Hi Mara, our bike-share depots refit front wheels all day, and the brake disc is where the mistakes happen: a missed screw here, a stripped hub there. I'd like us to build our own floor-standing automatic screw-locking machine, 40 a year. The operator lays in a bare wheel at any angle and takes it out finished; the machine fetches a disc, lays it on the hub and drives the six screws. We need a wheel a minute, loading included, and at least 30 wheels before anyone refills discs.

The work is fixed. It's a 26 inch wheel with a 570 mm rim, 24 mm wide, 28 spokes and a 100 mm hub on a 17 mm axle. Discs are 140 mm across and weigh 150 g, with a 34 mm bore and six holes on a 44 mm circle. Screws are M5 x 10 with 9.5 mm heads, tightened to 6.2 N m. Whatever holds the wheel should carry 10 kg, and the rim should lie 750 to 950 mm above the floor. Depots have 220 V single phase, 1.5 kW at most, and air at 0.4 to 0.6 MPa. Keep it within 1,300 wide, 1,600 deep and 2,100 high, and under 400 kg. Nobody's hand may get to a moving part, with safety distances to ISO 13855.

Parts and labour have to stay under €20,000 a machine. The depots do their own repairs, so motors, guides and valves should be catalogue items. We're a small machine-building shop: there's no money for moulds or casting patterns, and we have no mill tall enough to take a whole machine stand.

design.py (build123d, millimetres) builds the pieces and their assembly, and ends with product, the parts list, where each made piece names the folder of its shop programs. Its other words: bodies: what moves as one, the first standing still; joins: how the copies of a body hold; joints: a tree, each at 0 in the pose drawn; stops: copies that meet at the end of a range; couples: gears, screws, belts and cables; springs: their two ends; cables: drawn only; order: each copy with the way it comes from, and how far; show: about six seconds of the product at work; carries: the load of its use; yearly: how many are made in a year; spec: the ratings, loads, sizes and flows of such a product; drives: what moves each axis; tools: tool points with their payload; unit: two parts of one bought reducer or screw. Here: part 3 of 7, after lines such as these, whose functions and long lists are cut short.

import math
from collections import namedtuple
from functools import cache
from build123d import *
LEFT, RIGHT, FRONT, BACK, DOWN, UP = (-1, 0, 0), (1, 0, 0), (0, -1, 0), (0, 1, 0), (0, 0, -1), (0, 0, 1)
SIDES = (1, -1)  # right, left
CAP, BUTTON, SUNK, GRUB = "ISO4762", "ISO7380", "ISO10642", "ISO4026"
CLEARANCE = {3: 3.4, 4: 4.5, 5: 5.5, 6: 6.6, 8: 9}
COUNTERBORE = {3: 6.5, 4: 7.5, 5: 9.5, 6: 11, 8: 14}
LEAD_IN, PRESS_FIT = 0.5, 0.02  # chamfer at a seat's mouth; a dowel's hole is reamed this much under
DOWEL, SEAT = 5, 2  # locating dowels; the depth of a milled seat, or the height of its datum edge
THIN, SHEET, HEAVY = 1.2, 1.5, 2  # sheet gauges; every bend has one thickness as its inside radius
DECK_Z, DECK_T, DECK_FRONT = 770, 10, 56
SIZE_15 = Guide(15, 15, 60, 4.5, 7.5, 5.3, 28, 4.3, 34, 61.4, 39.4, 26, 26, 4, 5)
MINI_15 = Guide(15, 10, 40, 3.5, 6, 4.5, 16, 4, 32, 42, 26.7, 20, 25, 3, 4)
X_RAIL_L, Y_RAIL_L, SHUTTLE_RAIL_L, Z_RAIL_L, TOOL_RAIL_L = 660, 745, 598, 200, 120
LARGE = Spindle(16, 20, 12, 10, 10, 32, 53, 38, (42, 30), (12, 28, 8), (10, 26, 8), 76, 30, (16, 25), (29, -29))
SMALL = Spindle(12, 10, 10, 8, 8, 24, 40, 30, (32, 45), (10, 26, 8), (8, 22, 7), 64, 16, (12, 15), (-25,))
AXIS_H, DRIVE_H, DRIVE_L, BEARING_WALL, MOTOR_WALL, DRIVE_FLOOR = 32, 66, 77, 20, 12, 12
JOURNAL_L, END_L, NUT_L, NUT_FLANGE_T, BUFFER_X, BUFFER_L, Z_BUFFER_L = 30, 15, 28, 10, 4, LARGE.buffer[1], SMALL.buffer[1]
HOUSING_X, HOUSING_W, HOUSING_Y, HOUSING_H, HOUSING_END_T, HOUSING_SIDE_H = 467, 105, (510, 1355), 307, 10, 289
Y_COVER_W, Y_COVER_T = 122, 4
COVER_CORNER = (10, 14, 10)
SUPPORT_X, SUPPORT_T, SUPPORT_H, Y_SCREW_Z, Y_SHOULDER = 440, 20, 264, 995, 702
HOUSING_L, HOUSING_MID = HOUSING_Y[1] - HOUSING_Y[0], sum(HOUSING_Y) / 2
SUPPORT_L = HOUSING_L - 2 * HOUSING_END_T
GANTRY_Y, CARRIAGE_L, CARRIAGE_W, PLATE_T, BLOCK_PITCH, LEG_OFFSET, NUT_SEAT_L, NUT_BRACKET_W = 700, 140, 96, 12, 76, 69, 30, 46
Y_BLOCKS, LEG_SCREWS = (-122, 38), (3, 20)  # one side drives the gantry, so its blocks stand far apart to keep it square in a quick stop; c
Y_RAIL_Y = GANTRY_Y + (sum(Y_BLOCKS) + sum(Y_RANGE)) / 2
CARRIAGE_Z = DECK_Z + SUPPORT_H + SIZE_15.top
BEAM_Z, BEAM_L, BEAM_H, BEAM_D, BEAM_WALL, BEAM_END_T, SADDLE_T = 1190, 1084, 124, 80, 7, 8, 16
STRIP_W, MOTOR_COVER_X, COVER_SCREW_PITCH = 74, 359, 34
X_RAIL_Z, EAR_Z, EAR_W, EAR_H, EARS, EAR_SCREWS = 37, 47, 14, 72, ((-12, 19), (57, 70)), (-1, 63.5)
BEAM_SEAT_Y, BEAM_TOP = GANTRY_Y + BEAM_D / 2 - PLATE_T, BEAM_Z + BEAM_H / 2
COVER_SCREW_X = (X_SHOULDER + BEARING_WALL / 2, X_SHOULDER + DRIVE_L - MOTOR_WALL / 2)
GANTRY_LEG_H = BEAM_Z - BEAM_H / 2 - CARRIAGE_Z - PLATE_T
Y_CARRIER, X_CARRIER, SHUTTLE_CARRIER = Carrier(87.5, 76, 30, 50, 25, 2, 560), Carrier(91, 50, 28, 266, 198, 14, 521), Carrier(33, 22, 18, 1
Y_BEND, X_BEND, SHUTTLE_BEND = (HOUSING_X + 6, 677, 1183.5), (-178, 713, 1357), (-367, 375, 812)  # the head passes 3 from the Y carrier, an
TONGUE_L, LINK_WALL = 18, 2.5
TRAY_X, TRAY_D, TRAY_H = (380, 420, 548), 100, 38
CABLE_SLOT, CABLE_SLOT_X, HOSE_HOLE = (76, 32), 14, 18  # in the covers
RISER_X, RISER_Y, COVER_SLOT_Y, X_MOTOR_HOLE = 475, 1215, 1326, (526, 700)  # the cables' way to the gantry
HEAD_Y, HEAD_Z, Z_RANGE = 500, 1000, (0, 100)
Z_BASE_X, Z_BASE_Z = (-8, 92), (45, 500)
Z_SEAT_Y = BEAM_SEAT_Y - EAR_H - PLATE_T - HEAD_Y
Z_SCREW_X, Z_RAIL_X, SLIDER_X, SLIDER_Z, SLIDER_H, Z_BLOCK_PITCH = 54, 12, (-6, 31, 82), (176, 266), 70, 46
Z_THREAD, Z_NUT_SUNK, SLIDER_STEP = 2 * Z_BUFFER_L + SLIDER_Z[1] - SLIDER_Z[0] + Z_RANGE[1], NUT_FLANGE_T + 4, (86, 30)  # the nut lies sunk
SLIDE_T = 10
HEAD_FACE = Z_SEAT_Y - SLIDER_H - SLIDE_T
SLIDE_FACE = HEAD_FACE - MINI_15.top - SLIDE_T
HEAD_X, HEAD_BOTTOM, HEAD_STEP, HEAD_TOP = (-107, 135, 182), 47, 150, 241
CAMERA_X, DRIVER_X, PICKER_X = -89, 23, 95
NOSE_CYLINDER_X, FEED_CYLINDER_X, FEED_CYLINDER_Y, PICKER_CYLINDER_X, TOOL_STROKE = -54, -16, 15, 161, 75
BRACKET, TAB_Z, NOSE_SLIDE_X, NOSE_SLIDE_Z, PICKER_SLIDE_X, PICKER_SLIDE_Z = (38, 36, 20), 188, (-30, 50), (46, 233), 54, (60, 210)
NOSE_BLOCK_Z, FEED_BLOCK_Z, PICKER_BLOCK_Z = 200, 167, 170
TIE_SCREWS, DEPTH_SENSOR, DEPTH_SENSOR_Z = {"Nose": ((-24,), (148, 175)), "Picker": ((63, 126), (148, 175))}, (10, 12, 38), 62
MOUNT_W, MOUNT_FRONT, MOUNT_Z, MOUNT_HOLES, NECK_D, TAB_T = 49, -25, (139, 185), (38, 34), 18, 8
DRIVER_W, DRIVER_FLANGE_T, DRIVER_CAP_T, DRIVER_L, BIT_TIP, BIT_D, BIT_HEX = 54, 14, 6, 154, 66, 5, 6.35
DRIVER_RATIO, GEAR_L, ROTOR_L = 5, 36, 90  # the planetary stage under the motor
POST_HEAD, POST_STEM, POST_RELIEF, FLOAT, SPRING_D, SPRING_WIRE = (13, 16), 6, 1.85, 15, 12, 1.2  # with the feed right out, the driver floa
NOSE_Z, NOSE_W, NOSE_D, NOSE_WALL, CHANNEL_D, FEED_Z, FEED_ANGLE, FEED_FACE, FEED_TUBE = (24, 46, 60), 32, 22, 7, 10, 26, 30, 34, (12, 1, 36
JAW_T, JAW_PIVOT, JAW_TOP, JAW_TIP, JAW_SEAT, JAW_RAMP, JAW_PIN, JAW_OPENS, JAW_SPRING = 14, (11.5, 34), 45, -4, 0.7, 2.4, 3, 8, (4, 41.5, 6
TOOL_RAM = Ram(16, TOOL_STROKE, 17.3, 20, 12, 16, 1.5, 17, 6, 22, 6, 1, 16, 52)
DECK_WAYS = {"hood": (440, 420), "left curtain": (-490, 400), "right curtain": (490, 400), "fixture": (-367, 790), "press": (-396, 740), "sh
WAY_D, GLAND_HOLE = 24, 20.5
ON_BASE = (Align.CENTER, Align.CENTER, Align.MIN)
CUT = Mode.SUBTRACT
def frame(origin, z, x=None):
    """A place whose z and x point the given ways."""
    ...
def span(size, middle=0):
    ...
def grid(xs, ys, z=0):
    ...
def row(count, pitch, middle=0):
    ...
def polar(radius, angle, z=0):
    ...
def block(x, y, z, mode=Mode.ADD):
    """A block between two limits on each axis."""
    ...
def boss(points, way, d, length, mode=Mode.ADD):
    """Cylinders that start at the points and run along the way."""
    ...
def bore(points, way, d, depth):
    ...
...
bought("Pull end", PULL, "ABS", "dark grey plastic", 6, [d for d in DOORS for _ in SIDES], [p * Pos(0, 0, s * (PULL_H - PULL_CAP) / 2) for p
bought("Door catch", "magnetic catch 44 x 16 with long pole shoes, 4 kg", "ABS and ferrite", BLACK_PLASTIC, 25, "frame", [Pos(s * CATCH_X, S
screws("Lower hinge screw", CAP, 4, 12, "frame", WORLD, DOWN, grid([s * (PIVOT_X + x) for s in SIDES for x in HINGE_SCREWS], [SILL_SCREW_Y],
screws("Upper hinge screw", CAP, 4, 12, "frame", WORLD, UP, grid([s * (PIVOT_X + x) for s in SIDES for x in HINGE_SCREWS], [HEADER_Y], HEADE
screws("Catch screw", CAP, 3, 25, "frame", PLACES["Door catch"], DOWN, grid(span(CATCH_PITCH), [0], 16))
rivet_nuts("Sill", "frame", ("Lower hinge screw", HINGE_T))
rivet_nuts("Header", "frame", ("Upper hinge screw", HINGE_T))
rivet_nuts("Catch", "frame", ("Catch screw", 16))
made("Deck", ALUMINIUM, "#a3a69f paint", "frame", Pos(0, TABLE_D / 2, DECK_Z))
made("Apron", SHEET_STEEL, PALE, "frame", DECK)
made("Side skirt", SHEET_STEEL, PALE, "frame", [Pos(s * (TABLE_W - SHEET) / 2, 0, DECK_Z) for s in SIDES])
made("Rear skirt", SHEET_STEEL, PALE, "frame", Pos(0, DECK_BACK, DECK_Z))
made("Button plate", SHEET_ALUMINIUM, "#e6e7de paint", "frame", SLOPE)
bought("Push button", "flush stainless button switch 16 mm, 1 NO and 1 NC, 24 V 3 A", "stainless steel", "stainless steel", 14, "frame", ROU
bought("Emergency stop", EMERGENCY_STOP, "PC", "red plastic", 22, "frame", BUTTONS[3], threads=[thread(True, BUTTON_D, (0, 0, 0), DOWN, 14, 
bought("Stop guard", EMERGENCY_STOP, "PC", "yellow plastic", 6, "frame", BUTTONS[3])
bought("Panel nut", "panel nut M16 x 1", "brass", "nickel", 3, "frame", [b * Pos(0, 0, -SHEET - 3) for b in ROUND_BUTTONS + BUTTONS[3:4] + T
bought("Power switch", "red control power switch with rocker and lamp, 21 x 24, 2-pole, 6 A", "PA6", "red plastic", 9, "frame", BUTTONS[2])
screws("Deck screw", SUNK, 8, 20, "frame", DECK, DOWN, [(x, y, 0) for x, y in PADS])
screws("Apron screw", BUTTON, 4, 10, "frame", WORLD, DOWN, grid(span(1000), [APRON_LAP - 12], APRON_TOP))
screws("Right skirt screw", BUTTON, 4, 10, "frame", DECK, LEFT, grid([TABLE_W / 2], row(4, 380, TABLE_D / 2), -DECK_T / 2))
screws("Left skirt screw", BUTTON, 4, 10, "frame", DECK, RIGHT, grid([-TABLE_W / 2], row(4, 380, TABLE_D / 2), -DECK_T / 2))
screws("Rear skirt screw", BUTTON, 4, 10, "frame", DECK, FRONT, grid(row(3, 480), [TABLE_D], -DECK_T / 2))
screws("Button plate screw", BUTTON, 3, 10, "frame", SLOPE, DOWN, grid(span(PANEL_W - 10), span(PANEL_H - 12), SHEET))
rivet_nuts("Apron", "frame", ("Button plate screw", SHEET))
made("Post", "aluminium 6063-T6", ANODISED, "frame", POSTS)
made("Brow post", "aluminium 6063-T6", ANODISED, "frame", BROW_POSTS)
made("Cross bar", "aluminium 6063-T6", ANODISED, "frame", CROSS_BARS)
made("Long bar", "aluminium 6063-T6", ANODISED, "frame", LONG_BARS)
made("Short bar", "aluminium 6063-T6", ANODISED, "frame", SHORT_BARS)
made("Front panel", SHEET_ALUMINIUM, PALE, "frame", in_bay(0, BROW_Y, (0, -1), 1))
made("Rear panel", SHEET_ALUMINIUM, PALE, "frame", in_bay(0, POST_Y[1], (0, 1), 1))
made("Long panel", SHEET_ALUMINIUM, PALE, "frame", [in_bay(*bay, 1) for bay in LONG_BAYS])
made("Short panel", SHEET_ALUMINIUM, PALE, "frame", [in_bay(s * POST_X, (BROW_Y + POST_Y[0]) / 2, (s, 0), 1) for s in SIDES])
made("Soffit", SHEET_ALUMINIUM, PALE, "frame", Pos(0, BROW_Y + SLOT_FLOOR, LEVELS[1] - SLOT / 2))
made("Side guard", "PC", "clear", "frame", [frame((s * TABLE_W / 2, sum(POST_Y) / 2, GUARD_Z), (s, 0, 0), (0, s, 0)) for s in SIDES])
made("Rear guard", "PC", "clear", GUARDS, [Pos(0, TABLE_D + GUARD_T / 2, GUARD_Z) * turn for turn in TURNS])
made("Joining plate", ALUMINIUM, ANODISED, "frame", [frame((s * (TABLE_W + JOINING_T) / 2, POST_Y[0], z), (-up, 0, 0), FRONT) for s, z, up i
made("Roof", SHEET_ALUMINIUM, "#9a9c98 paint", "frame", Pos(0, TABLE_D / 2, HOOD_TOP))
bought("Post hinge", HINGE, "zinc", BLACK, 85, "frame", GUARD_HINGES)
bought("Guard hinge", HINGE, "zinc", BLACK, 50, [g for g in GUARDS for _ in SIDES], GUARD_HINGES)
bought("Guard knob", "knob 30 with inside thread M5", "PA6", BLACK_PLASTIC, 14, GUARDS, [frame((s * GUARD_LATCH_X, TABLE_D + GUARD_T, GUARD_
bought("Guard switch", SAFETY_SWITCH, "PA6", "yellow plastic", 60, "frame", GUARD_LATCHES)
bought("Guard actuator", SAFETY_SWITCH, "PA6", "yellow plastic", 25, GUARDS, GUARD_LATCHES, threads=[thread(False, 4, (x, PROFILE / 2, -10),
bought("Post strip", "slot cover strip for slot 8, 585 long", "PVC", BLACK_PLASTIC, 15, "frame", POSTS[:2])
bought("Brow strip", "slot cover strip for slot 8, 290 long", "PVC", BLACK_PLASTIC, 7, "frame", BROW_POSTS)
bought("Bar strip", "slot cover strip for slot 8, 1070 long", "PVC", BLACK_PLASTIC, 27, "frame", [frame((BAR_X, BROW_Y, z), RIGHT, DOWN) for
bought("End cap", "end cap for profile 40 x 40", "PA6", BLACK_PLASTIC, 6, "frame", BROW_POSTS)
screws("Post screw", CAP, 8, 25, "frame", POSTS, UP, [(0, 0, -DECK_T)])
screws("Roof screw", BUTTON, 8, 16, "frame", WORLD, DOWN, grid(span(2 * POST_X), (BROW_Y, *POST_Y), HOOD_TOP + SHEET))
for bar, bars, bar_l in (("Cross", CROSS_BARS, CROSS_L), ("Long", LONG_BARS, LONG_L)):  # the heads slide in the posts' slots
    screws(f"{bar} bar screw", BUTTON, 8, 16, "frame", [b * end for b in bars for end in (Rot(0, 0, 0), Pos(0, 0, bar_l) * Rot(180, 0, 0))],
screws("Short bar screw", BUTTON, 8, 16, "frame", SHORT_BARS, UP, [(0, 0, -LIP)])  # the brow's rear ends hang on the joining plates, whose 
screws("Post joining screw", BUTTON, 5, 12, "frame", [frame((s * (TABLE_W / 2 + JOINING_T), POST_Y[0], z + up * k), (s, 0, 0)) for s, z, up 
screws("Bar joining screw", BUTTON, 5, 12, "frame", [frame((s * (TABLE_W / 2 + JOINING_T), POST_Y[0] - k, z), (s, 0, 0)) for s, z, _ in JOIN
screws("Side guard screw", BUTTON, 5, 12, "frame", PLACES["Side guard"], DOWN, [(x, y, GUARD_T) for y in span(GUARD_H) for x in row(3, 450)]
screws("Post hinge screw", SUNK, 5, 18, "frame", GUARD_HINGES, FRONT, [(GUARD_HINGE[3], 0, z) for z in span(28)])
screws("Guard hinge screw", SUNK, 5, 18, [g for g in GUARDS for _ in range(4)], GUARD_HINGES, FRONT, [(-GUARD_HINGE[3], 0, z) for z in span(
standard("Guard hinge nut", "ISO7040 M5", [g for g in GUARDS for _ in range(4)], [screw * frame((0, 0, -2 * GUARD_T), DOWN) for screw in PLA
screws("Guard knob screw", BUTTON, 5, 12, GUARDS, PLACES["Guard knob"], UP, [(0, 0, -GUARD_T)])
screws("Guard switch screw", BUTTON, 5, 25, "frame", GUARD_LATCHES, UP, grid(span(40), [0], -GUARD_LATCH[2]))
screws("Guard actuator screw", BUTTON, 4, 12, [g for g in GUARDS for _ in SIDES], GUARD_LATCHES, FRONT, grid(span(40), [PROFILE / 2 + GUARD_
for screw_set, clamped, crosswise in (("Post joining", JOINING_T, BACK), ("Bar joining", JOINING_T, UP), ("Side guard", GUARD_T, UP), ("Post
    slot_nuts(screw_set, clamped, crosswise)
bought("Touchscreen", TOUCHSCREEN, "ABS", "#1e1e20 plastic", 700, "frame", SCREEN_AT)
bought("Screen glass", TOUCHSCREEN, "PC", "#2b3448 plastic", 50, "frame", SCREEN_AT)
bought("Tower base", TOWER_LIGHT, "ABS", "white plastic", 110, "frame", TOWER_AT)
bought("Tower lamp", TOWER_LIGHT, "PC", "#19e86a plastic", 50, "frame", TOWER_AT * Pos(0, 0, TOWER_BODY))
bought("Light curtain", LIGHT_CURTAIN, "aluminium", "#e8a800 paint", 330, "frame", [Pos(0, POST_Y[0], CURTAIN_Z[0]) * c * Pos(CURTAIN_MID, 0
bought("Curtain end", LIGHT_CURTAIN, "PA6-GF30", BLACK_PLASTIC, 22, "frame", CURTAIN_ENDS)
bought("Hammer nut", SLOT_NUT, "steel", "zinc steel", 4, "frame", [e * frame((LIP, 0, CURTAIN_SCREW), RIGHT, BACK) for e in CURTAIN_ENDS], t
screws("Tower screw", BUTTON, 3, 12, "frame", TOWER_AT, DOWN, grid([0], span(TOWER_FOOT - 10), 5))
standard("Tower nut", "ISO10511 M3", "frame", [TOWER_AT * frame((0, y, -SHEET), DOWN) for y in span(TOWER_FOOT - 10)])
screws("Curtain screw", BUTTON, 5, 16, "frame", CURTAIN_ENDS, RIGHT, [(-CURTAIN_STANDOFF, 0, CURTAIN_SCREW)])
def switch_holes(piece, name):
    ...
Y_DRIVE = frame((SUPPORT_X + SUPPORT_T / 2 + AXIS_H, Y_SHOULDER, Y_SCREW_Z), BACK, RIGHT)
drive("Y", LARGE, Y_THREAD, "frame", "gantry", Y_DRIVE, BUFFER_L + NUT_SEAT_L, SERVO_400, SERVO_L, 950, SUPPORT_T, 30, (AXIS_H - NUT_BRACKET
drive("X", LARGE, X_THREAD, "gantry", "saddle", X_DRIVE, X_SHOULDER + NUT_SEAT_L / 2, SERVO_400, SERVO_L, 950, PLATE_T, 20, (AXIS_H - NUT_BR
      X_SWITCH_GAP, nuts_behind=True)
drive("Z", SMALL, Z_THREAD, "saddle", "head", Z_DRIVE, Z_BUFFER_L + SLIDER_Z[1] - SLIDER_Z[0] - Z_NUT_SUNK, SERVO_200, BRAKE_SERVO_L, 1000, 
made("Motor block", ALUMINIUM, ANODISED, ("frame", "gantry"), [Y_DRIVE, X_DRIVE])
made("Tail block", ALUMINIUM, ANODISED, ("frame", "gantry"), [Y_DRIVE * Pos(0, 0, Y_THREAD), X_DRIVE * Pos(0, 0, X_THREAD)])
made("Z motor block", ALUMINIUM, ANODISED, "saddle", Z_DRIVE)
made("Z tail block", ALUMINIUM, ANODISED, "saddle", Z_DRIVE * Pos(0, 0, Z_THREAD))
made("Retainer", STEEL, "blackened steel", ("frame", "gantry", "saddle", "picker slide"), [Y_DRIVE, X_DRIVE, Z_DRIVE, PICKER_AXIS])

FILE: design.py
# ---------------------------------------------------------------- Cable carriers

@cache
def make_carrier(size, drop):
    r, half, w = size.radius, size.thick / 2, size.width / 2
    reach, pitch = r / math.cos(math.radians(15)), 2 * r * math.tan(math.radians(15))
    run = lambda length: [length] + [k * pitch - pitch / 2 for k in range(int(length / pitch), 0, -1)]
    line = [(x, -r) for x in run(size.lower)] + [polar(reach, a)[:2] for a in range(255, 90, -30)] + [(x, r) for x in run(size.upper)[::-1]]
    spine = [line[0]] + [p for p in line if p[0] < 0] + [line[-1]]
    band = lambda h: outline([p[:2] for p in beside(spine, h) + beside(spine, -h)[::-1]], Plane.XZ)
    with BuildPart() as carrier:
        extrude(band(half), w, BACK, both=True)
        extrude(band(half - LINK_WALL), w - 3.5, BACK, both=True, mode=CUT)
        for (x0, z0), (x, z), (x1, z1) in zip(line, line[1:], line[2:]):  # the joints between the links
            with Locations(frame((x, 0, z), BACK, (x1 - x0, 0, z1 - z0))):
                block(span(size.gap), span(size.thick + 6), span(size.width - 7), CUT)
                for s in SIDES:
                    block(span(1), span(size.thick + 6), (s * w, s * (w - 0.8)), CUT)
        extrude(run_section(size, 0.3), size.fixed, RIGHT, both=True, mode=CUT)
        end_bracket(size, size.upper, r - half, drop)
    return carrier.part


def run_section(size, play):
    w, wall, (low, high) = size.width / 2, 1.5 + play, span(size.thick, -size.radius)
    half = [(w + play, low - play), (w + play, high + play), (w - wall, high + play), (w - wall, low + 1 + play)]
    return outline(half + [(-y, z) for y, z in half[::-1]], Plane.YZ)


def end_bracket(size, x, z, drop=0):
    """Two screw holes, and between them a comb to which the cables are tied."""
    block((x - 3, x + TONGUE_L), span(size.width), (z - drop, z + LINK_WALL))
    bore(grid([x + TONGUE_L / 2], span(size.width - 10), z - drop), UP, CLEARANCE[3], drop + LINK_WALL)
    for y in row(int(size.width / 10) - 1, 8):
        block((x + 6, x + TONGUE_L), span(2.5, y), (z - drop, z + LINK_WALL), CUT)


@cache
def make_carrier_run(size):
    pitch, low = 2 * size.radius * math.tan(math.radians(15)), -size.radius - size.thick / 2
    with BuildPart() as run:
        extrude(Pos(10, 0, 0) * run_section(size, 0), size.fixed - 10, RIGHT)
        for k in range(1, int(size.fixed / pitch)):  # the joints between the links
            for s in SIDES:
                block(span(1, (k + 0.5) * pitch), (s * size.width / 2, s * (size.width / 2 - 0.6)), (low, low + size.thick), CUT)
        end_bracket(size, size.fixed, low)
    return run.part


def carrier(name, size, fixed, moving, at, grams_a_metre):
    length, floor = round(size.fixed + math.pi * size.radius + size.upper, -1), LINK_WALL - size.thick / 2
    sold_as, run = f"cable carrier {size.thick} x {size.width}, radius {size.radius:.0f}, {length:.0f} long, with end brackets and tie combs", size.fixed - size.lower
    bought(f"{name} cable carrier", sold_as, "PA6-GF30", BLACK_PLASTIC, round(grams_a_metre * (length - run) / 1000), moving, at)
    bought(f"{name} carrier run", sold_as, "PA6-GF30", BLACK_PLASTIC, round(grams_a_metre * run / 1000), fixed, at)
    screws(f"{name} carrier screw", BUTTON, 3, 12, moving, at, DOWN, grid([size.upper + TONGUE_L / 2], span(size.width - 10), floor + size.radius))
    screws(f"{name} anchor screw", BUTTON, 3, 8, fixed, at, DOWN, grid([size.fixed + TONGUE_L / 2], span(size.width - 10), floor - size.radius))


# ---------------------------------------------------------------- Y axis

HOUSINGS = [Pos(s * HOUSING_X, HOUSING_MID, DECK_Z) for s in SIDES]
SUPPORTS = [Pos(s * SUPPORT_X, HOUSING_MID, DECK_Z) for s in SIDES]
HOUSING_ENDS = [h * turn * Pos(0, -HOUSING_L / 2, 0) for h in HOUSINGS for turn in TURNS]
HOUSING_SIDES = [h * turn * Pos(HOUSING_W / 2, 0, 0) for h in HOUSINGS for turn in TURNS]
CARRIAGES = [Pos(s * HOUSING_X, GANTRY_Y, CARRIAGE_Z) for s in SIDES]
GANTRY_LEGS = [c * side * turn * Pos(-LEG_OFFSET, 0, PLATE_T) for c, side in zip(CARRIAGES, TURNS) for turn in TURNS]
END_SCREW_X, END_SCREW_Z, Y_COVER_Z = HOUSING_X - SUPPORT_X, 254, DECK_Z + HOUSING_H
made("Support", ALUMINIUM, ANODISED, "frame", SUPPORTS)
made("Housing end", ALUMINIUM, PALE, "frame", HOUSING_ENDS)
made("Housing side", SHEET_STEEL, PALE, "frame", HOUSING_SIDES)
made("Right cover", SHEET_ALUMINIUM, PALE, "frame", HOUSINGS[0] * Pos(0, 0, HOUSING_H))
made("Left cover", SHEET_ALUMINIUM, PALE, "frame", HOUSINGS[1] * Pos(0, 0, HOUSING_H))
bought("Cable grommet", "rubber grommet for a slot 76 x 32 in a 4 plate", "rubber", "black rubber", 6, "frame", Pos(HOUSING_X + CABLE_SLOT_X, COVER_SLOT_Y, Y_COVER_Z + Y_COVER_T))
bought("Hose grommet", "rubber grommet for an 18 hole in a 4 plate, bore 14", "rubber", "black rubber", 1.2, "frame", Pos(*DECK_WAYS["hose"], Y_COVER_Z + Y_COVER_T))
bought("Cover corner", "push-on corner guard for a 4 plate", "rubber", "black rubber", 2, "frame",
       [h * Pos(0, -HOUSING_L / 2 - 2, HOUSING_H + Y_COVER_T / 2) * Rot(0, flip, 0) * Pos(Y_COVER_W / 2, 0, 0) for h in HOUSINGS for flip in (0, 180)])
made("Y carriage", ALUMINIUM, ANODISED, "gantry", CARRIAGES)
made("Nut bracket", ALUMINIUM, ANODISED, "gantry", Y_DRIVE * Pos(0, 0, BUFFER_L))
made("Gantry leg", ALUMINIUM, ANODISED, "gantry", GANTRY_LEGS)
guideway("Y", SIZE_15, Y_RAIL_L, "frame", "gantry", [frame((s * SUPPORT_X, Y_RAIL_Y, DECK_Z + SUPPORT_H), UP, BACK) for s in SIDES], [GANTRY_Y + y - Y_RAIL_Y for y in Y_BLOCKS], 20, 7.5, 12)
carrier("Y", Y_CARRIER, "frame", "gantry", frame(Y_BEND, UP, BACK), 1380)
screws("Support screw", CAP, 8, 25, "frame", SUPPORTS, UP, grid([0], row(4, 230), -DECK_T))
screws("Housing foot screw", CAP, 5, 20, "frame", HOUSING_ENDS, UP, grid(span(70), [HOUSING_END_T / 2], -DECK_T))
screws("Housing end screw", SUNK, 4, 20, "frame", [s * turn for s in SUPPORTS for turn in TURNS], BACK, [(0, -HOUSING_L / 2, END_SCREW_Z)])
screws("Housing side screw", BUTTON, 4, 8, "frame", HOUSING_SIDES, LEFT, [(0, y, z) for y in span(HOUSING_L - HOUSING_END_T) for z in (35, HOUSING_SIDE_H - 15)])
screws("Y cover screw", SUNK, 4, 12, "frame", HOUSING_ENDS, DOWN, grid(span(40), [HOUSING_END_T / 2], HOUSING_H + Y_COVER_T))
screws("Nut bracket screw", CAP, 5, 16, "gantry", PLACES["Nut bracket"], BACK, [(x, Y_SCREW_Z - CARRIAGE_Z - 6.5, NUT_SEAT_L / 2) for x in span(28)])
screws("Gantry leg screw", CAP, 5, 75, "gantry", GANTRY_LEGS, UP, grid([0], row(*LEG_SCREWS), -PLATE_T))
dowels("Leg", 14, "gantry", GANTRY_LEGS[:2], UP, [(0, 30, z) for z in (-6, GANTRY_LEG_H - 8)])  # they keep the beam square to the driven side

@cache
def make_support():
    a, top = SUPPORT_L / 2, SUPPORT_H + SEAT
    with BuildPart() as support:
        extrude(outline([(-a, 3), (20 - a, -SEAT), (a - 20, -SEAT), (a, 3), (a, top), (-a, top)], Plane.YZ), SUPPORT_T / 2, RIGHT, both=True)
        block((-SIZE_15.width / 2, SUPPORT_T), span(SUPPORT_L), (SUPPORT_H, top), CUT)  # leaves the rail's datum edge
        for y in row(3, 260):
            extrude(rounded(span(220, y), (40, 182), 25, Plane.YZ), SUPPORT_T, RIGHT, both=True, mode=CUT)
        cleared("Support", "Y seat screw")
        reamed("Support", "Y", pressed=True, behind=SUPPORT_T)
        switch_holes("Support", "Y limit switch")
        tapped("Support", "Y rail screw", "Support screw", "Housing end screw")
    return support.part


@cache
def make_housing_end():
    with BuildPart() as end:
        block(span(HOUSING_W - 2 * THIN), (0, HOUSING_END_T), (0, HOUSING_H))
        with Locations(*[frame((x, 0, END_SCREW_Z), FRONT) for x in span(2 * END_SCREW_X)]):
            CounterSinkHole(CLEARANCE[4] / 2, 4.6, counter_sink_angle=90)
        tapped("Housing end", "Housing foot screw", "Housing side screw", "Y cover screw")
    return end.part


@cache
def make_housing_side():
    relief, lip = 2 * THIN + 0.6, 7
    with BuildPart() as side:
        block((-THIN, 0), span(HOUSING_L), (relief, HOUSING_SIDE_H - relief))
        extrude(folded([(-lip, 0), (0, 0), (0, HOUSING_SIDE_H), (-lip, HOUSING_SIDE_H)], THIN, Plane.XZ), SUPPORT_L / 2 - 1, BACK, both=True)
        cleared("Housing side", "Housing side screw")
    return side.part


def make_left_cover():
    with BuildPart() as cover:
        extrude(rounded(span(Y_COVER_W), span(HOUSING_L + 4), 2), Y_COVER_T, UP)
        bore((DECK_WAYS["hose"][0] + HOUSING_X, DECK_WAYS["hose"][1] - HOUSING_MID, 0), UP, HOSE_HOLE, Y_COVER_T)  # screw hose
        cleared("Left cover", "Y cover screw")
    return cover.part


def make_right_cover():
    with BuildPart() as cover:
        extrude(rounded(span(Y_COVER_W), span(HOUSING_L + 4), 2), Y_COVER_T, UP)
        cleared("Right cover", "Y cover screw")
        extrude(rounded(span(CABLE_SLOT[0], CABLE_SLOT_X), span(CABLE_SLOT[1], COVER_SLOT_Y - HOUSING_MID), HOSE_HOLE / 2), Y_COVER_T, UP, mode=CUT)  # cable way
        tapped("Right cover", "Y anchor screw")
    return cover.part


def make_grommet(length, width, wall):
    with BuildPart() as grommet:
        for grow, top, depth, mode in ((2, 1.5, 1.5, Mode.ADD), (0, 0, wall, Mode.ADD), (0.7, -wall, 1.5, Mode.ADD), (-2, 2, wall + 4, CUT)):
            if length == width:
                boss((0, 0, top), DOWN, width + 2 * grow, depth, mode)
            else:
                extrude(rounded(span(length + 2 * grow), span(width + 2 * grow), HOSE_HOLE / 2 + grow, Plane.XY.offset(top)), depth, DOWN, mode=mode)
    return grommet.part


@cache
def make_cover_corner():
    width, depth, height = COVER_CORNER
    with BuildPart() as corner:
        extrude(rounded((2 - width, 2), (-2, depth - 2), 1.5), height / 2, UP, both=True)
        block((-width, 0), (0, depth), span(Y_COVER_T), CUT)
    return corner.part


@cache
def make_y_carriage():
    a, b, c, d = CARRIAGE_W / 2, (CARRIAGE_L - BLOCK_PITCH) / 2, LEG_OFFSET + PLATE_T / 2, BEAM_D / 2
    half = [(a, Y_BLOCKS[0] - b, 2), (a, -d, 6), (c, -d), (c, d), (a, d, 6), (a, Y_BLOCKS[1] + b, 2)]
    with BuildPart() as carriage:
        extrude(outline(half + [(-x, y, *r) for x, y, *r in half[::-1]]), PLATE_T, UP)
        cleared("Y carriage", "Y block screw", counterbored=True)
        mirror(about=Plane.YZ, mode=Mode.INTERSECT)  # holes for the blocks along both edges, so that one carriage serves either side
        cleared("Y carriage", "Nut bracket screw", counterbored=True)
        cleared("Y carriage", "Gantry leg screw")
        reamed("Y carriage", "Leg", behind=PLATE_T)
    return carriage.part


def make_nut_bracket():
    with BuildPart() as bracket:
        block(span(NUT_BRACKET_W), (Y_SCREW_Z - CARRIAGE_Z, LARGE.width / 2), (0, NUT_SEAT_L))
        seat((0, 0, NUT_SEAT_L), DOWN, LARGE.nut, NUT_SEAT_L)
        tapped("Nut bracket", "Y nut screw", "Nut bracket screw")
    return bracket.part


@cache
def make_gantry_leg():
    with BuildPart() as leg:
        block(span(PLATE_T), span(BEAM_D), (0, GANTRY_LEG_H))
        bore(grid([0], row(*LEG_SCREWS)), UP, 6.6, GANTRY_LEG_H)  # room for the left side to follow its rail
        reamed("Gantry leg", "Leg", pressed=True)
    return leg.part


# ---------------------------------------------------------------- X axis

BEAM = Pos(0, BEAM_SEAT_Y, BEAM_Z)
BEAM_ENDS = [BEAM * Rot(0, a, 0) * Pos(BEAM_L / 2, 0, 0) for a in (0, 180)]
made("Beam", "aluminium 6063-T6", PALE, "gantry", BEAM)
made("Beam end", ALUMINIUM, ANODISED, "gantry", BEAM_ENDS)
made("Beam cover", SHEET_ALUMINIUM, PALE, "gantry", BEAM * Pos(0, -DRIVE_H, 0))
made("Motor cover", SHEET_ALUMINIUM, PALE, "gantry", PLACES["Beam cover"])
made("Saddle", ALUMINIUM, ANODISED, "saddle", BEAM)
made("Cable tray", SHEET_STEEL, PALE, "gantry", Pos(0, GANTRY_Y - BEAM_D / 2, BEAM_TOP))
bought("Beam grommet", "rubber grommet for a 24 hole in an 8.5 wall, bore 20", "rubber", "black rubber", 3, "gantry", Pos(*X_MOTOR_HOLE, BEAM_TOP + SHEET))
guideway("X", SIZE_15, X_RAIL_L, "gantry", "saddle", [BEAM * frame((0, 0, z), FRONT, RIGHT) for z in span(2 * X_RAIL_Z)], span(BLOCK_PITCH), 18, SADDLE_T, 20)
carrier("X", X_CARRIER, "gantry", "saddle", Pos(*X_BEND), 690)
rivet_nuts("Shelf", "saddle", ("X carrier screw", LINK_WALL))
screws("Beam end screw", CAP, 5, 16, "gantry", BEAM_ENDS, LEFT, [(BEAM_END_T - 5, PLATE_T / 2, z) for z in row(3, 45)])
screws("Beam cover screw", BUTTON, 3, 8, "gantry", BEAM_ENDS, BACK, [(BEAM_END_T / 2, -DRIVE_H - HEAVY, z) for z in span(COVER_SCREW_PITCH)])
screws("Motor cover screw", BUTTON, 3, 8, "gantry", BEAM, BACK, [(x, -DRIVE_H - HEAVY, z) for x in COVER_SCREW_X for z in span(COVER_SCREW_PITCH)])
screws("Tray screw", BUTTON, 4, 8, "gantry", PLACES["Cable tray"], DOWN, [(400, 20, SHEET), (530, 64, SHEET)])


def beam_corners():
    """The plain channel's section in y and z."""
    a, b = BEAM_H / 2, BEAM_H / 2 - BEAM_WALL
    half = [(PLATE_T, a), (-DRIVE_H, a), (-DRIVE_H, b), (-SEAT, b)]
    return half + [(y, -z) for y, z in half[::-1]]


def make_beam():
    edge = X_RAIL_Z + SIZE_15.width / 2
    with BuildPart() as beam:
        extrude(outline(beam_corners(), Plane.YZ), BEAM_L / 2, RIGHT, both=True)
        block(span(BEAM_L), (-SEAT, 0), (-edge, edge + 1.5), CUT)  # bare, milled bed for rails and bearing blocks; the lower rail lies on its datum edge
        bore((X_MOTOR_HOLE[0], X_MOTOR_HOLE[1] - BEAM_SEAT_Y, BEAM_H / 2), DOWN, WAY_D, BEAM_WALL)  # cable way
        cleared("Beam", "X seat screw")
        reamed("Beam", "X", pressed=True)
        reamed("Beam", "Leg")
        switch_holes("Beam", "X limit switch")
        tapped("Beam", "Beam end screw", "Gantry leg screw", "Tray screw", "X anchor screw", "Y carrier screw")
        tapped("Beam", "X rail screw", through=True)
    return beam.part


@cache
def make_beam_end():
    with BuildPart() as end:
        block((0, BEAM_END_T), (-DRIVE_H, PLATE_T), span(BEAM_H))
        cleared("Beam end", "Beam end screw", counterbored=True)
        tapped("Beam end", "Beam cover screw")
    return end.part


def make_beam_cover():
    with BuildPart() as cover:
        extrude(rounded((-BEAM_L / 2 - BEAM_END_T, MOTOR_COVER_X), span(STRIP_W), 1, Plane.XZ), HEAVY, FRONT)
        cleared("Beam cover", "Beam cover screw", "Motor cover screw")
    return cover.part


def make_motor_cover():
    with BuildPart() as cover:
        extrude(rounded((MOTOR_COVER_X + 0.5, BEAM_L / 2 + BEAM_END_T), span(BEAM_H), 2, Plane.XZ), HEAVY, FRONT)
        cleared("Motor cover", "Beam cover screw", "Motor cover screw")
    return cover.part


def make_saddle():
    back, inner, outer = -SIZE_15.top, LARGE.flats / 2 + 1, EAR_Z + EAR_W / 2
    with BuildPart() as saddle:
        for s in SIDES:
            block(span(CARRIAGE_L), (back - SADDLE_T, back), (s * inner, s * outer))
            for x in EARS:  # these pass the cover strip and carry the Z axis
                block(x, (-EAR_H, back), span(EAR_W, s * EAR_Z))
        block(span(NUT_SEAT_L), span(NUT_BRACKET_W, -AXIS_H), span(2 * inner))
        seat((-NUT_SEAT_L / 2, -AXIS_H, 0), RIGHT, LARGE.nut, NUT_SEAT_L)
        cleared("Saddle", "X block screw")
        reamed("Saddle", "Z base")
        tapped("Saddle", "Z base screw")
        tapped("Saddle", "X nut screw")
    return saddle.part


def make_cable_tray():
    with BuildPart() as tray:
        extrude(folded([(0, TRAY_H), (0, 0), (TRAY_D, 0), (TRAY_D, TRAY_H)], SHEET, Plane.YZ.offset(TRAY_X[0])), TRAY_X[1] - TRAY_X[0], RIGHT)
        extrude(folded([(6, 0), (TRAY_D, 0), (TRAY_D, TRAY_H)], SHEET, Plane.YZ.offset(TRAY_X[1])), TRAY_X[2] - TRAY_X[1], RIGHT)
        bore((X_MOTOR_HOLE[0], X_MOTOR_HOLE[1] - GANTRY_Y + BEAM_D / 2, 0), UP, WAY_D, SHEET)
        cleared("Cable tray", "Tray screw", "Y carrier screw")
    return tray.part


# ---------------------------------------------------------------- Z axis

def upright(x, y, z):
    """A rail's place on the front of a plate of the head."""
    return HEAD * frame((x, y, z), FRONT, UP)


Z_BACK, SLIDER_MID, SHELF_Z = Z_SEAT_Y + PLATE_T, sum(SLIDER_Z) / 2, X_BEND[2] + X_CARRIER.radius - X_CARRIER.thick / 2 - HEAD_Z
Z_RAIL_Z, SHELF_X = SLIDER_MID - Z_RANGE[1] / 2, (X_BEND[0] + X_CARRIER.upper - 5, X_BEND[0] + X_CARRIER.upper + 55)
made("Z base", ALUMINIUM, ANODISED, "saddle", HEAD)
made("Z cover", SHEET_STEEL, "#a9aa98 paint", "saddle", HEAD)
made("Carrier shelf", SHEET_STEEL, PALE, "saddle", HEAD)
made("Z slider", ALUMINIUM, ANODISED, "head", HEAD)
guideway("Z", MINI_15, Z_RAIL_L, "saddle", "head", [upright(Z_RAIL_X, Z_SEAT_Y, Z_RAIL_Z)], span(Z_BLOCK_PITCH, Z_RANGE[1] / 2), 12, 8.5, 12)
screws("Z base screw", CAP, 5, 16, "saddle", HEAD, BACK, [(x, Z_SEAT_Y + 5.5, z) for x in EAR_SCREWS for z in span(2 * EAR_Z, BEAM_Z - HEAD_Z)])
dowels("Z base", 20, "saddle", HEAD, BACK, [(EARS[0][1] - 8, Z_SEAT_Y, z) for z in span(2 * EAR_Z, BEAM_Z - HEAD_Z)])
screws("Z cover screw", BUTTON, 4, 8, "saddle", [HEAD * Pos(sum(Z_BASE_X) / 2, Z_SEAT_Y + PLATE_T / 2, 0) * turn for turn in TURNS], LEFT, [((Z_BASE_X[1] - Z_BASE_X[0]) / 2 + THIN, 0, z) for z in (90, 480)])
screws("Shelf screw", BUTTON, 4, 10, "saddle", HEAD, FRONT, [(x, Z_BACK + SHEET, SHELF_Z + 22) for x in span(36, sum(SHELF_X) / 2)])


def make_z_base():
    with BuildPart() as base:
        block(Z_BASE_X, (Z_SEAT_Y, Z_BACK), Z_BASE_Z)
        cleared("Z base", "Z base screw", counterbored=True)
        cleared("Z base", "Z seat screw")
        reamed("Z base", "Z", pressed=True)
        reamed("Z base", "Z base", pressed=True)
        switch_holes("Z base", "Z limit switch")
        tapped("Z base", "Z cover screw")
        tapped("Z base", "Z rail screw", "Shelf screw", "Head valve screw", through=True)
    return base.part


def make_z_cover():
    x0, x1, front = Z_BASE_X[0] - THIN, Z_BASE_X[1] + THIN, Z_SEAT_Y - DRIVE_H - 2
    with BuildPart() as cover:
        extrude(folded([(x0, Z_BACK), (x0, front), (x1, front), (x1, Z_BACK)], THIN, Plane.XY.offset(Z_BASE_Z[0])), Z_BASE_Z[1] - Z_BASE_Z[0], UP)
        block((SLIDER_X[1] - 2, SLIDER_X[2] + 2), span(2 * THIN, front), (SLIDER_Z[0] - Z_RANGE[1] - 3, SLIDER_Z[1] + 3), CUT)
        cleared("Z cover", "Z cover screw")
    return cover.part


def make_carrier_shelf():
    low = SHELF_Z - SHEET
    with BuildPart() as shelf:
        extrude(folded([(Z_BACK, low + 36), (Z_BACK, low), (X_BEND[1] - HEAD_Y + 30, low)], SHEET, Plane.YZ.offset(SHELF_X[0])), SHELF_X[1] - SHELF_X[0], RIGHT)
        cleared("Carrier shelf", "Shelf screw")
        riveted("Carrier shelf", "Shelf", 3)
    return shelf.part


def make_z_slider():
    back = Z_SEAT_Y - MINI_15.top
    with BuildPart() as slider:
        block(SLIDER_X[:2], (back - 8.5, back), SLIDER_Z)
        block(SLIDER_X[1:], (Z_SEAT_Y - SLIDER_H, back), SLIDER_Z)
        block((SLIDER_X[2], SLIDER_STEP[0]), (back - SLIDER_STEP[1], back), SLIDER_Z)
        extrude(rounded(span(SMALL.flats + 2, Z_SCREW_X), (Z_SEAT_Y - AXIS_H - SMALL.flange / 2 - 4, Z_SEAT_Y), 8, Plane.XY.offset(SLIDER_Z[0])), Z_NUT_SUNK, UP, mode=CUT)
        seat((Z_SCREW_X, Z_SEAT_Y - AXIS_H, SLIDER_Z[0] + Z_NUT_SUNK), UP, SMALL.nut, NUT_SEAT_L)
        bore((Z_SCREW_X, Z_SEAT_Y - AXIS_H, SLIDER_Z[1]), DOWN, SMALL.d + 3, SLIDER_Z[1] - SLIDER_Z[0])
        cleared("Z slider", "Z block screw")
        reamed("Z slider", "Head plate")
        tapped("Z slider", "Z nut screw", "Head plate screw")
    return slider.part


# ---------------------------------------------------------------- Head

def on_head(x, y=0, z=0):
    return HEAD * Pos(x, y, z)


def hanging(x, y, z):
    """A cylinder's place: rod down, ports to the front."""
    return HEAD * frame((x, y, z), DOWN, RIGHT)


SLIDE_MID, SLIDE_BACK = SLIDE_FACE + SLIDE_T / 2, SLIDE_FACE + SLIDE_T
CYLINDER_BRACKETS = [on_head(x, SLIDE_MID, HEAD_TOP) for x in (NOSE_CYLINDER_X, PICKER_CYLINDER_X)]
BRACKET_FRONT, JOINT_L = HEAD_FACE - SLIDE_MID - BRACKET[1], 25
made("Head plate", ALUMINIUM, ANODISED, "head", HEAD)
made("Cylinder bracket", ALUMINIUM, ANODISED, "head", CYLINDER_BRACKETS)
made("Nose slide", ALUMINIUM, ANODISED, "nose slide", HEAD)
made("Picker slide", ALUMINIUM, ANODISED, "picker slide", HEAD)
for tool, tool_x, tool_y, tool_z, carried_by, carries in (("Nose", DRIVER_X, HEAD_FACE, NOSE_BLOCK_Z, "head", "nose slide"), ("Picker", PICKER_X, HEAD_FACE, PICKER_BLOCK_Z, "head", "picker slide")):
    guideway(tool, MINI_15, TOOL_RAIL_L, carried_by, carries, [upright(tool_x, tool_y, tool_z - TOOL_STROKE / 2)], [TOOL_STROKE / 2], 12, 6.5, 10)
guideway("Feed", MINI_15, TOOL_RAIL_L, "nose slide", "driver", [upright(DRIVER_X, SLIDE_FACE, FEED_BLOCK_Z - TOOL_STROKE / 2)], [TOOL_STROKE / 2], 12, 31.5, 35)
ram("Nose", TOOL_RAM, "head", "nose slide", hanging(NOSE_CYLINDER_X, SLIDE_MID, HEAD_TOP))
ram("Picker", TOOL_RAM, "head", "picker slide", hanging(PICKER_CYLINDER_X, SLIDE_MID, HEAD_TOP))
ram("Feed", TOOL_RAM, "nose slide", "feed rod", hanging(FEED_CYLINDER_X, FEED_CYLINDER_Y, NOSE_SLIDE_Z[1]))
bought("Floating joint", "floating joint M6 for air cylinders", "steel", "blackened steel", 26, ("nose slide", "picker slide"), [on_head(x, SLIDE_MID, TAB_Z) for x in (NOSE_CYLINDER_X, PICKER_CYLINDER_X)],
       threads=[thread(True, 6, (0, 0, 0), DOWN, 10), thread(False, 6, (0, 0, JOINT_L), DOWN, 13)])
standard("Rod nut", "ISO4035 M6", ("nose slide", "picker slide", "feed rod"), [*[joint * Pos(0, 0, JOINT_L) for joint in PLACES["Floating joint"]], on_head(FEED_CYLINDER_X, FEED_CYLINDER_Y, TAB_Z + POST_HEAD[1])])
screws("Head plate screw", CAP, 5, 14, "head", HEAD, BACK, [(x, HEAD_FACE + 5.5, z) for x in span(28, Z_SCREW_X) for z in span(40, SLIDER_MID + 10)])
dowels("Head plate", 20, "head", HEAD, BACK, [(Z_SCREW_X, HEAD_FACE, z) for z in span(40, SLIDER_MID + 10)])

for tool, (xs, zs) in TIE_SCREWS.items():
    screws(f"{tool} slide screw", CAP, 3, 6, f"{tool.lower()} slide", HEAD, BACK, [(x, SLIDE_FACE + 3, z) for x in xs for z in zs])  # they take the clips of tubes and leads
bought("Depth sensor", "flat inductive proximity switch 10 x 12 x 38, 6 mm on all metals, 24 V", "PBT", BLACK_PLASTIC, 10, "nose slide", on_head(NOSE_SLIDE_X[1] - DEPTH_SENSOR[0] / 2, SLIDE_FACE, DEPTH_SENSOR_Z))
screws("Depth sensor screw", CAP, 3, 18, "nose slide", PLACES["Depth sensor"], BACK, [(0, 3 - DEPTH_SENSOR[1], z) for z in span(DEPTH_SENSOR[2] - 12, DEPTH_SENSOR[2] / 2)])
screws("Cylinder bracket screw", CAP, 4, 40, "head", CYLINDER_BRACKETS, BACK, [(x, BRACKET_FRONT + 4, -BRACKET[2] / 2) for x in span(BRACKET[0] - 11)])


def make_head_plate():
    (x0, x1, x2), t0, t1 = HEAD_X, SLIDER_X[1] - 3, SLIDER_X[2]
    with BuildPart() as plate:
        extrude(outline([(x0, HEAD_BOTTOM, 2), (x1 - 20, HEAD_BOTTOM, 4), (x1, HEAD_BOTTOM + 20, 4), (x1, HEAD_STEP, 8), (x2, HEAD_STEP, 4), (x2, HEAD_TOP, 2), (t1, HEAD_TOP, 8), (t1, SLIDER_Z[1], 2), (t0, SLIDER_Z[1], 2), (t0, HEAD_TOP, 8), (x0, HEAD_TOP, 2)], Plane.XZ.offset(-HEAD_FACE)), SLIDE_T, BACK)
        cleared("Head plate", "Head plate screw", counterbored=True)
        cleared("Head plate", "Camera arm screw")
        reamed("Head plate", "Head plate", pressed=True)
        tapped("Head plate", "Nose rail screw", "Picker rail screw", "Cylinder bracket screw", through=True)
    return plate.part


@cache
def make_cylinder_bracket():
    with BuildPart() as bracket:
        block(span(BRACKET[0]), (BRACKET_FRONT, BRACKET_FRONT + BRACKET[1]), (-BRACKET[2], 0))
        bore((0, 0, 0), DOWN, TOOL_RAM.nose, BRACKET[2])
        cleared("Cylinder bracket", "Cylinder bracket screw", counterbored=True)
    return bracket.part


@cache
def make_floating_joint():
    with BuildPart() as joint:
        turned([(0, -10), (3, -10), (3, 0), (6, 0), (6, 2), (9, 5), (9, 16), (6, 20), (6, JOINT_L), (3, JOINT_L), (3, JOINT_L - 13), (0, JOINT_L - 13)])
    return joint.part


def sunk_heads(piece, name):
    """Tapped holes whose screws lie flush."""
    tapped(piece, name, through=True)
    with screw_places(piece, name):
        boss((0, 0, 0), UP, COUNTERBORE[SCREWS[name][1]], SLIDE_T, CUT)


def make_depth_sensor():
    width, depth, length = DEPTH_SENSOR
    with BuildPart() as sensor:  # it sees the driver's mount when a screw is home
        block(span(width), (-depth, 0), (0, length))
        cleared("Depth sensor", "Depth sensor screw", counterbored=True)
    return sensor.part


def make_nose_slide():
    (x0, x1), (z0, z1), tab = NOSE_SLIDE_X, NOSE_SLIDE_Z, NOSE_CYLINDER_X - 10
    with BuildPart() as slide:
        extrude(outline([(x0, z0, 2), (x1, z0, 2), (x1, z1, 2), (x0, z1), (x0, TAB_Z, 6), (tab, TAB_Z, 2), (tab, HEAD_STEP, 2), (x0, HEAD_STEP, 6)], Plane.XZ.offset(-SLIDE_FACE)), SLIDE_T, BACK)
        bore((NOSE_CYLINDER_X, SLIDE_MID, TAB_Z), DOWN, 6, 15)
        cleared("Nose slide", "Nose block screw", counterbored=True)
        cleared("Nose slide", "Feed bracket screw")
        tapped("Nose slide", "Feed rail screw", "Nose screw", "Depth sensor screw", through=True)
        sunk_heads("Nose slide", "Nose slide screw")
    return slide.part


def make_picker_slide():
    x0, x1, (z0, z1), tab = PICKER_SLIDE_X, HEAD_X[1], PICKER_SLIDE_Z, PICKER_CYLINDER_X + 10
    with BuildPart() as slide:
        extrude(outline([(x0, z0, 2), (x1, z0, 4), (x1, HEAD_STEP, 6), (tab, HEAD_STEP, 2), (tab, TAB_Z, 2), (x1, TAB_Z, 6), (x1, z1, 2), (x0, z1, 2)], Plane.XZ.offset(-SLIDE_FACE)), SLIDE_T, BACK)
        bore((PICKER_CYLINDER_X, SLIDE_MID, TAB_Z), DOWN, 6, 15)
        cleared("Picker slide", "Picker block screw", counterbored=True)
        cleared("Picker slide", "Picker mount screw")
        sunk_heads("Picker slide", "Picker slide screw")
    return slide.part


# Screwdriver on its floating mount
DRIVER_AT, FEED_AT = on_head(DRIVER_X, 0, MOUNT_Z[1]), on_head(FEED_CYLINDER_X, FEED_CYLINDER_Y)
SERVO_DRIVER = "servo screwdriver 200 W with planetary gearbox 5:1, 0.5 to 8 N m, 600 rpm, with encoder and torque monitoring"
MOUNT_BACK, SPRING_Z, BIT_TOP, DRIVER_TOP = SLIDE_FACE - MINI_15.top, MOUNT_Z[0] + TAB_T, MOUNT_Z[0] + 26, DRIVER_FLANGE_T + 2 * DRIVER_CAP_T + DRIVER_L
made("Feed bracket", ALUMINIUM, ANODISED, "nose slide", FEED_AT * Pos(0, 0, NOSE_SLIDE_Z[1]))
made("Driver mount", ALUMINIUM, ANODISED, "driver", on_head(DRIVER_X))
made("Spring post", "stainless steel 303", "stainless steel", "feed rod", FEED_AT * Pos(0, 0, TAB_Z))
made("Feed spring", "stainless steel 304", "stainless steel", "feed rod", FEED_AT * Pos(0, 0, SPRING_Z))
standard("Post nut", "ISO7040 M5", "feed rod", FEED_AT * Pos(0, 0, MOUNT_Z[0]) * Rot(180, 0, 0))
bought("Screwdriver flange", SERVO_DRIVER, "aluminium", ANODISED, 150, "driver", DRIVER_AT, threads=[thread(False, 4, p, UP, 12) for p in grid(span(MOUNT_HOLES[0]), span(MOUNT_HOLES[1]))])
bought("Screwdriver body", SERVO_DRIVER, "aluminium and steel", "#b89c3e paint", 1000, "driver", DRIVER_AT * Pos(0, 0, DRIVER_FLANGE_T + DRIVER_CAP_T))
bought("Screwdriver foot", SERVO_DRIVER, "PA6-GF30", BLACK_PLASTIC, 20, "driver", DRIVER_AT * Pos(0, 0, DRIVER_FLANGE_T))
bought("Screwdriver cap", SERVO_DRIVER, "PA6-GF30", BLACK_PLASTIC, 40, "driver", DRIVER_AT * Pos(0, 0, DRIVER_TOP - DRIVER_CAP_T))
bought("Screwdriver spindle", SERVO_DRIVER, "steel", "bright steel", 150, "spindle", DRIVER_AT)
bought("Screwdriver rotor", SERVO_DRIVER, "steel", "bright steel", 250, "driver rotor", DRIVER_AT * Pos(0, 0, DRIVER_FLANGE_T + DRIVER_CAP_T + GEAR_L))
bought("Bit", "power bit T25 x 100, hexagon shank ISO 1173 E 6.3", "tool steel", "grey steel", 18, "spindle", on_head(DRIVER_X, 0, BIT_TIP))
screws("Feed bracket screw", CAP, 4, 18, "nose slide", PLACES["Feed bracket"], FRONT, [(x, SLIDE_BACK - FEED_CYLINDER_Y, -BRACKET[2] / 2) for x in span(12)])
screws("Driver screw", CAP, 4, 50, "driver", on_head(DRIVER_X), UP, grid(span(MOUNT_HOLES[0]), span(MOUNT_HOLES[1]), MOUNT_Z[0] + 5))


def make_feed_bracket():
    with BuildPart() as bracket:
        block(span(22), (-13, SLIDE_FACE - FEED_CYLINDER_Y), (-BRACKET[2], 0))
        bore((0, 0, 0), DOWN, TOOL_RAM.nose, BRACKET[2])
        tapped("Feed bracket", "Feed bracket screw")
    return bracket.part


def make_driver_mount():
    post_x = FEED_CYLINDER_X - DRIVER_X
    with BuildPart() as mount:
        block(span(MOUNT_W), (MOUNT_FRONT, MOUNT_BACK), MOUNT_Z)
        extrude(outline([(0, MOUNT_BACK), (post_x - 8, MOUNT_BACK, 2), (post_x - 8, FEED_CYLINDER_Y - 8, 2), (-MOUNT_W / 2, FEED_CYLINDER_Y - 8, 6), (-MOUNT_W / 2, -8), (0, -8)], Plane.XY.offset(MOUNT_Z[0])), TAB_T, UP)  # spring tab
        seat((0, 0, MOUNT_Z[1]), DOWN, NECK_D, MOUNT_Z[1] - MOUNT_Z[0])
        extrude(outline([(-8, MOUNT_Z[0]), (8, MOUNT_Z[0]), (8, MOUNT_Z[0] + 24, 6), (-8, MOUNT_Z[0] + 24, 6)], Plane.XZ.offset(-MOUNT_FRONT)), 12, BACK, mode=CUT)  # clears the feed tube
        bore((post_x, FEED_CYLINDER_Y, MOUNT_Z[0]), UP, CLEARANCE[POST_STEM], TAB_T)
        cleared("Driver mount", "Feed block screw", "Driver screw", counterbored=True)
    return mount.part


def make_spring_post():
    (head_d, head_l), stop, end, r = POST_HEAD, SPRING_Z + FLOAT - TAB_Z, MOUNT_Z[0] - TAB_Z, POST_STEM / 2
    with BuildPart() as post:
        turned([(0, end - 9), (2, end - 9), (2.5, end - 8.5), (2.5, end - POST_RELIEF), (1.9, end - POST_RELIEF), (1.9, end), (r, end), (r, stop), (4.3, stop), (4.3, 0), (head_d / 2, 0), (head_d / 2, head_l - 0.5), (head_d / 2 - 0.5, head_l), (0, head_l)])
        bore((0, 0, head_l), DOWN, TOOL_RAM.thread, 13)
    return post.part


def make_feed_spring():
    return make_ring(SPRING_D - 2 * SPRING_WIRE, SPRING_D, TAB_Z - SPRING_Z)


def make_screwdriver_flange():
    with BuildPart() as flange:
        extrude(rounded(span(MOUNT_W), span(MOUNT_W - 4), 2), DRIVER_FLANGE_T, UP)
        boss((0, 0, 0), DOWN, NECK_D - 0.04, 10)
        bore((0, 0, -10), UP, 10.04, DRIVER_FLANGE_T + 10)
        bore(grid(span(MOUNT_HOLES[0]), span(MOUNT_HOLES[1])), UP, 4, 12)
    return flange.part


def make_screwdriver_foot():
    with BuildPart() as foot:
        extrude(octagon(DRIVER_W, 9), DRIVER_CAP_T, UP)
        bore((0, 0, 0), UP, 10.04, DRIVER_CAP_T)
    return foot.part


def make_screwdriver_body():
    with BuildPart() as body:
        extrude(octagon(DRIVER_W, 9), DRIVER_L, UP)
        bore((0, 0, 0), UP, 26.1, GEAR_L + ROTOR_L)
    return body.part


def make_screwdriver_cap():
    with BuildPart() as cap:
        loft([octagon(DRIVER_W, 9), octagon(DRIVER_W - 10, 8, DRIVER_CAP_T)])
        boss((0, 0, 0), UP, 20, DRIVER_CAP_T + 30)  # plug
    return cap.part


def make_screwdriver_spindle():
    chuck, gear = MOUNT_Z[0] + 2 - MOUNT_Z[1], DRIVER_FLANGE_T + DRIVER_CAP_T + 0.05
    with BuildPart() as spindle:
        turned([(0, chuck), (7, chuck), (7, -11), (5, -11), (5, gear), (13, gear), (13, gear + GEAR_L - 0.1), (3.05, gear + GEAR_L - 0.1), (3.05, gear + 20), (0, gear + 20)])
        extrude(hexagon(BIT_HEX, chuck), BIT_TOP - MOUNT_Z[1] - chuck, UP, mode=CUT)
        boss((-4, 0, chuck + 10), RIGHT, 2, 1.3)  # locking ball
    return spindle.part


def make_screwdriver_rotor():
    with BuildPart() as rotor:
        boss((0, 0, 0), UP, 26, ROTOR_L - 0.05)
        boss((0, 0, 0), DOWN, 6, GEAR_L - 21)  # sun pinion
    return rotor.part


def make_bit():
    length = BIT_TOP - BIT_TIP
    with BuildPart() as bit:
        boss((0, 0, 4), UP, BIT_D, length - 30)
        extrude(outline([polar(1.65 if k % 2 else 2.2, 30 * k)[:2] for k in range(12)]), 4, UP)
        extrude(hexagon(BIT_HEX, length - 28), 28, UP)
        turned([(2.6, length - 15.5), (5, length - 15.5), (5, length - 12.5), (2.6, length - 12.5)], CUT)
    return bit.part


# Blow-feed nose with two sprung jaws
NOSE_AT, JAWS = on_head(DRIVER_X), ("right jaw", "left jaw")
FEED_WAY = (0, -math.sin(math.radians(FEED_ANGLE)), math.cos(math.radians(FEED_ANGLE)))
FEED_MOUTH = Vector(0, 0, FEED_Z) + Vector(FEED_WAY) * FEED_FACE
made("Nose", "alloy steel 42CrMo4", "nickel", "nose slide", NOSE_AT)
made("Jaw", "alloy steel 42CrMo4", "nickel", JAWS, [NOSE_AT * turn for turn in TURNS])
made("Jaw spring", "spring steel", "grey steel", "nose slide", [NOSE_AT * turn * frame((JAW_SPRING[2], 0, JAW_SPRING[1]), RIGHT) for turn in TURNS])
made("Feed tube", "stainless steel 303", "stainless steel", "nose slide", NOSE_AT * frame(FEED_MOUTH - Vector(FEED_WAY) * FEED_TUBE[3], FEED_WAY))
standard("Jaw pin", "ISO2338 3x22", "nose slide", [NOSE_AT * turn * frame((JAW_PIVOT[0], -NOSE_D / 2, JAW_PIVOT[1]), BACK) for turn in TURNS])
screws("Nose screw", CAP, 4, 18, "nose slide", NOSE_AT, BACK, [(x, SLIDE_FACE - 10, sum(NOSE_Z[1:]) / 2) for x in span(40)])


def make_nose():
    (z0, z1, z2), d, across = NOSE_Z, NOSE_D / 2, Vector(0, -FEED_WAY[2], FEED_WAY[1])
    lip, heel = FEED_MOUTH + across * 8.5, FEED_MOUTH - across * ((z2 - FEED_MOUTH.Z) / -FEED_WAY[1])
    chin = lip - Vector(FEED_WAY) * ((lip.Y + d) / FEED_WAY[1])
    with BuildPart() as nose:
        extrude(outline([(-d, z0), (d, z0), (d, z1, 5.5), (SLIDE_FACE, z1), (SLIDE_FACE, z2), (heel.Y, z2), (lip.Y, lip.Z), (chin.Y, chin.Z, 5.5)], Plane.YZ), NOSE_W / 2, RIGHT, both=True)
        block(span(50), (SLIDE_FACE - 10, SLIDE_FACE), (z1, z2))  # flange
        for s in SIDES:
            block((s * NOSE_WALL, s * NOSE_W), span(JAW_T + 0.2), (z0, z2), CUT)
            bore((s * NOSE_WALL, 0, JAW_SPRING[1]), (-s, 0, 0), JAW_SPRING[0] + 0.4, NOSE_WALL - JAW_SPRING[2])
            bore((s * JAW_PIVOT[0], -30, JAW_PIVOT[1]), BACK, JAW_PIN - PRESS_FIT, 30 + d)
        bore((0, 0, z0), UP, CHANNEL_D, z2 - z0)
        bore(tuple(FEED_MOUTH), -Vector(FEED_WAY), CHANNEL_D, FEED_FACE)
        bore(tuple(FEED_MOUTH), -Vector(FEED_WAY), FEED_TUBE[0] + 0.1, FEED_TUBE[3])
        with Locations(frame(FEED_MOUTH - Vector(FEED_WAY) * FEED_TUBE[3], -Vector(FEED_WAY))):  # the drill's point
            Cone(FEED_TUBE[0] / 2 + 0.05, 0, 0.3 * (FEED_TUBE[0] + 0.1), align=ON_BASE, mode=CUT)
        cleared("Nose", "Nose screw")
    return nose.part
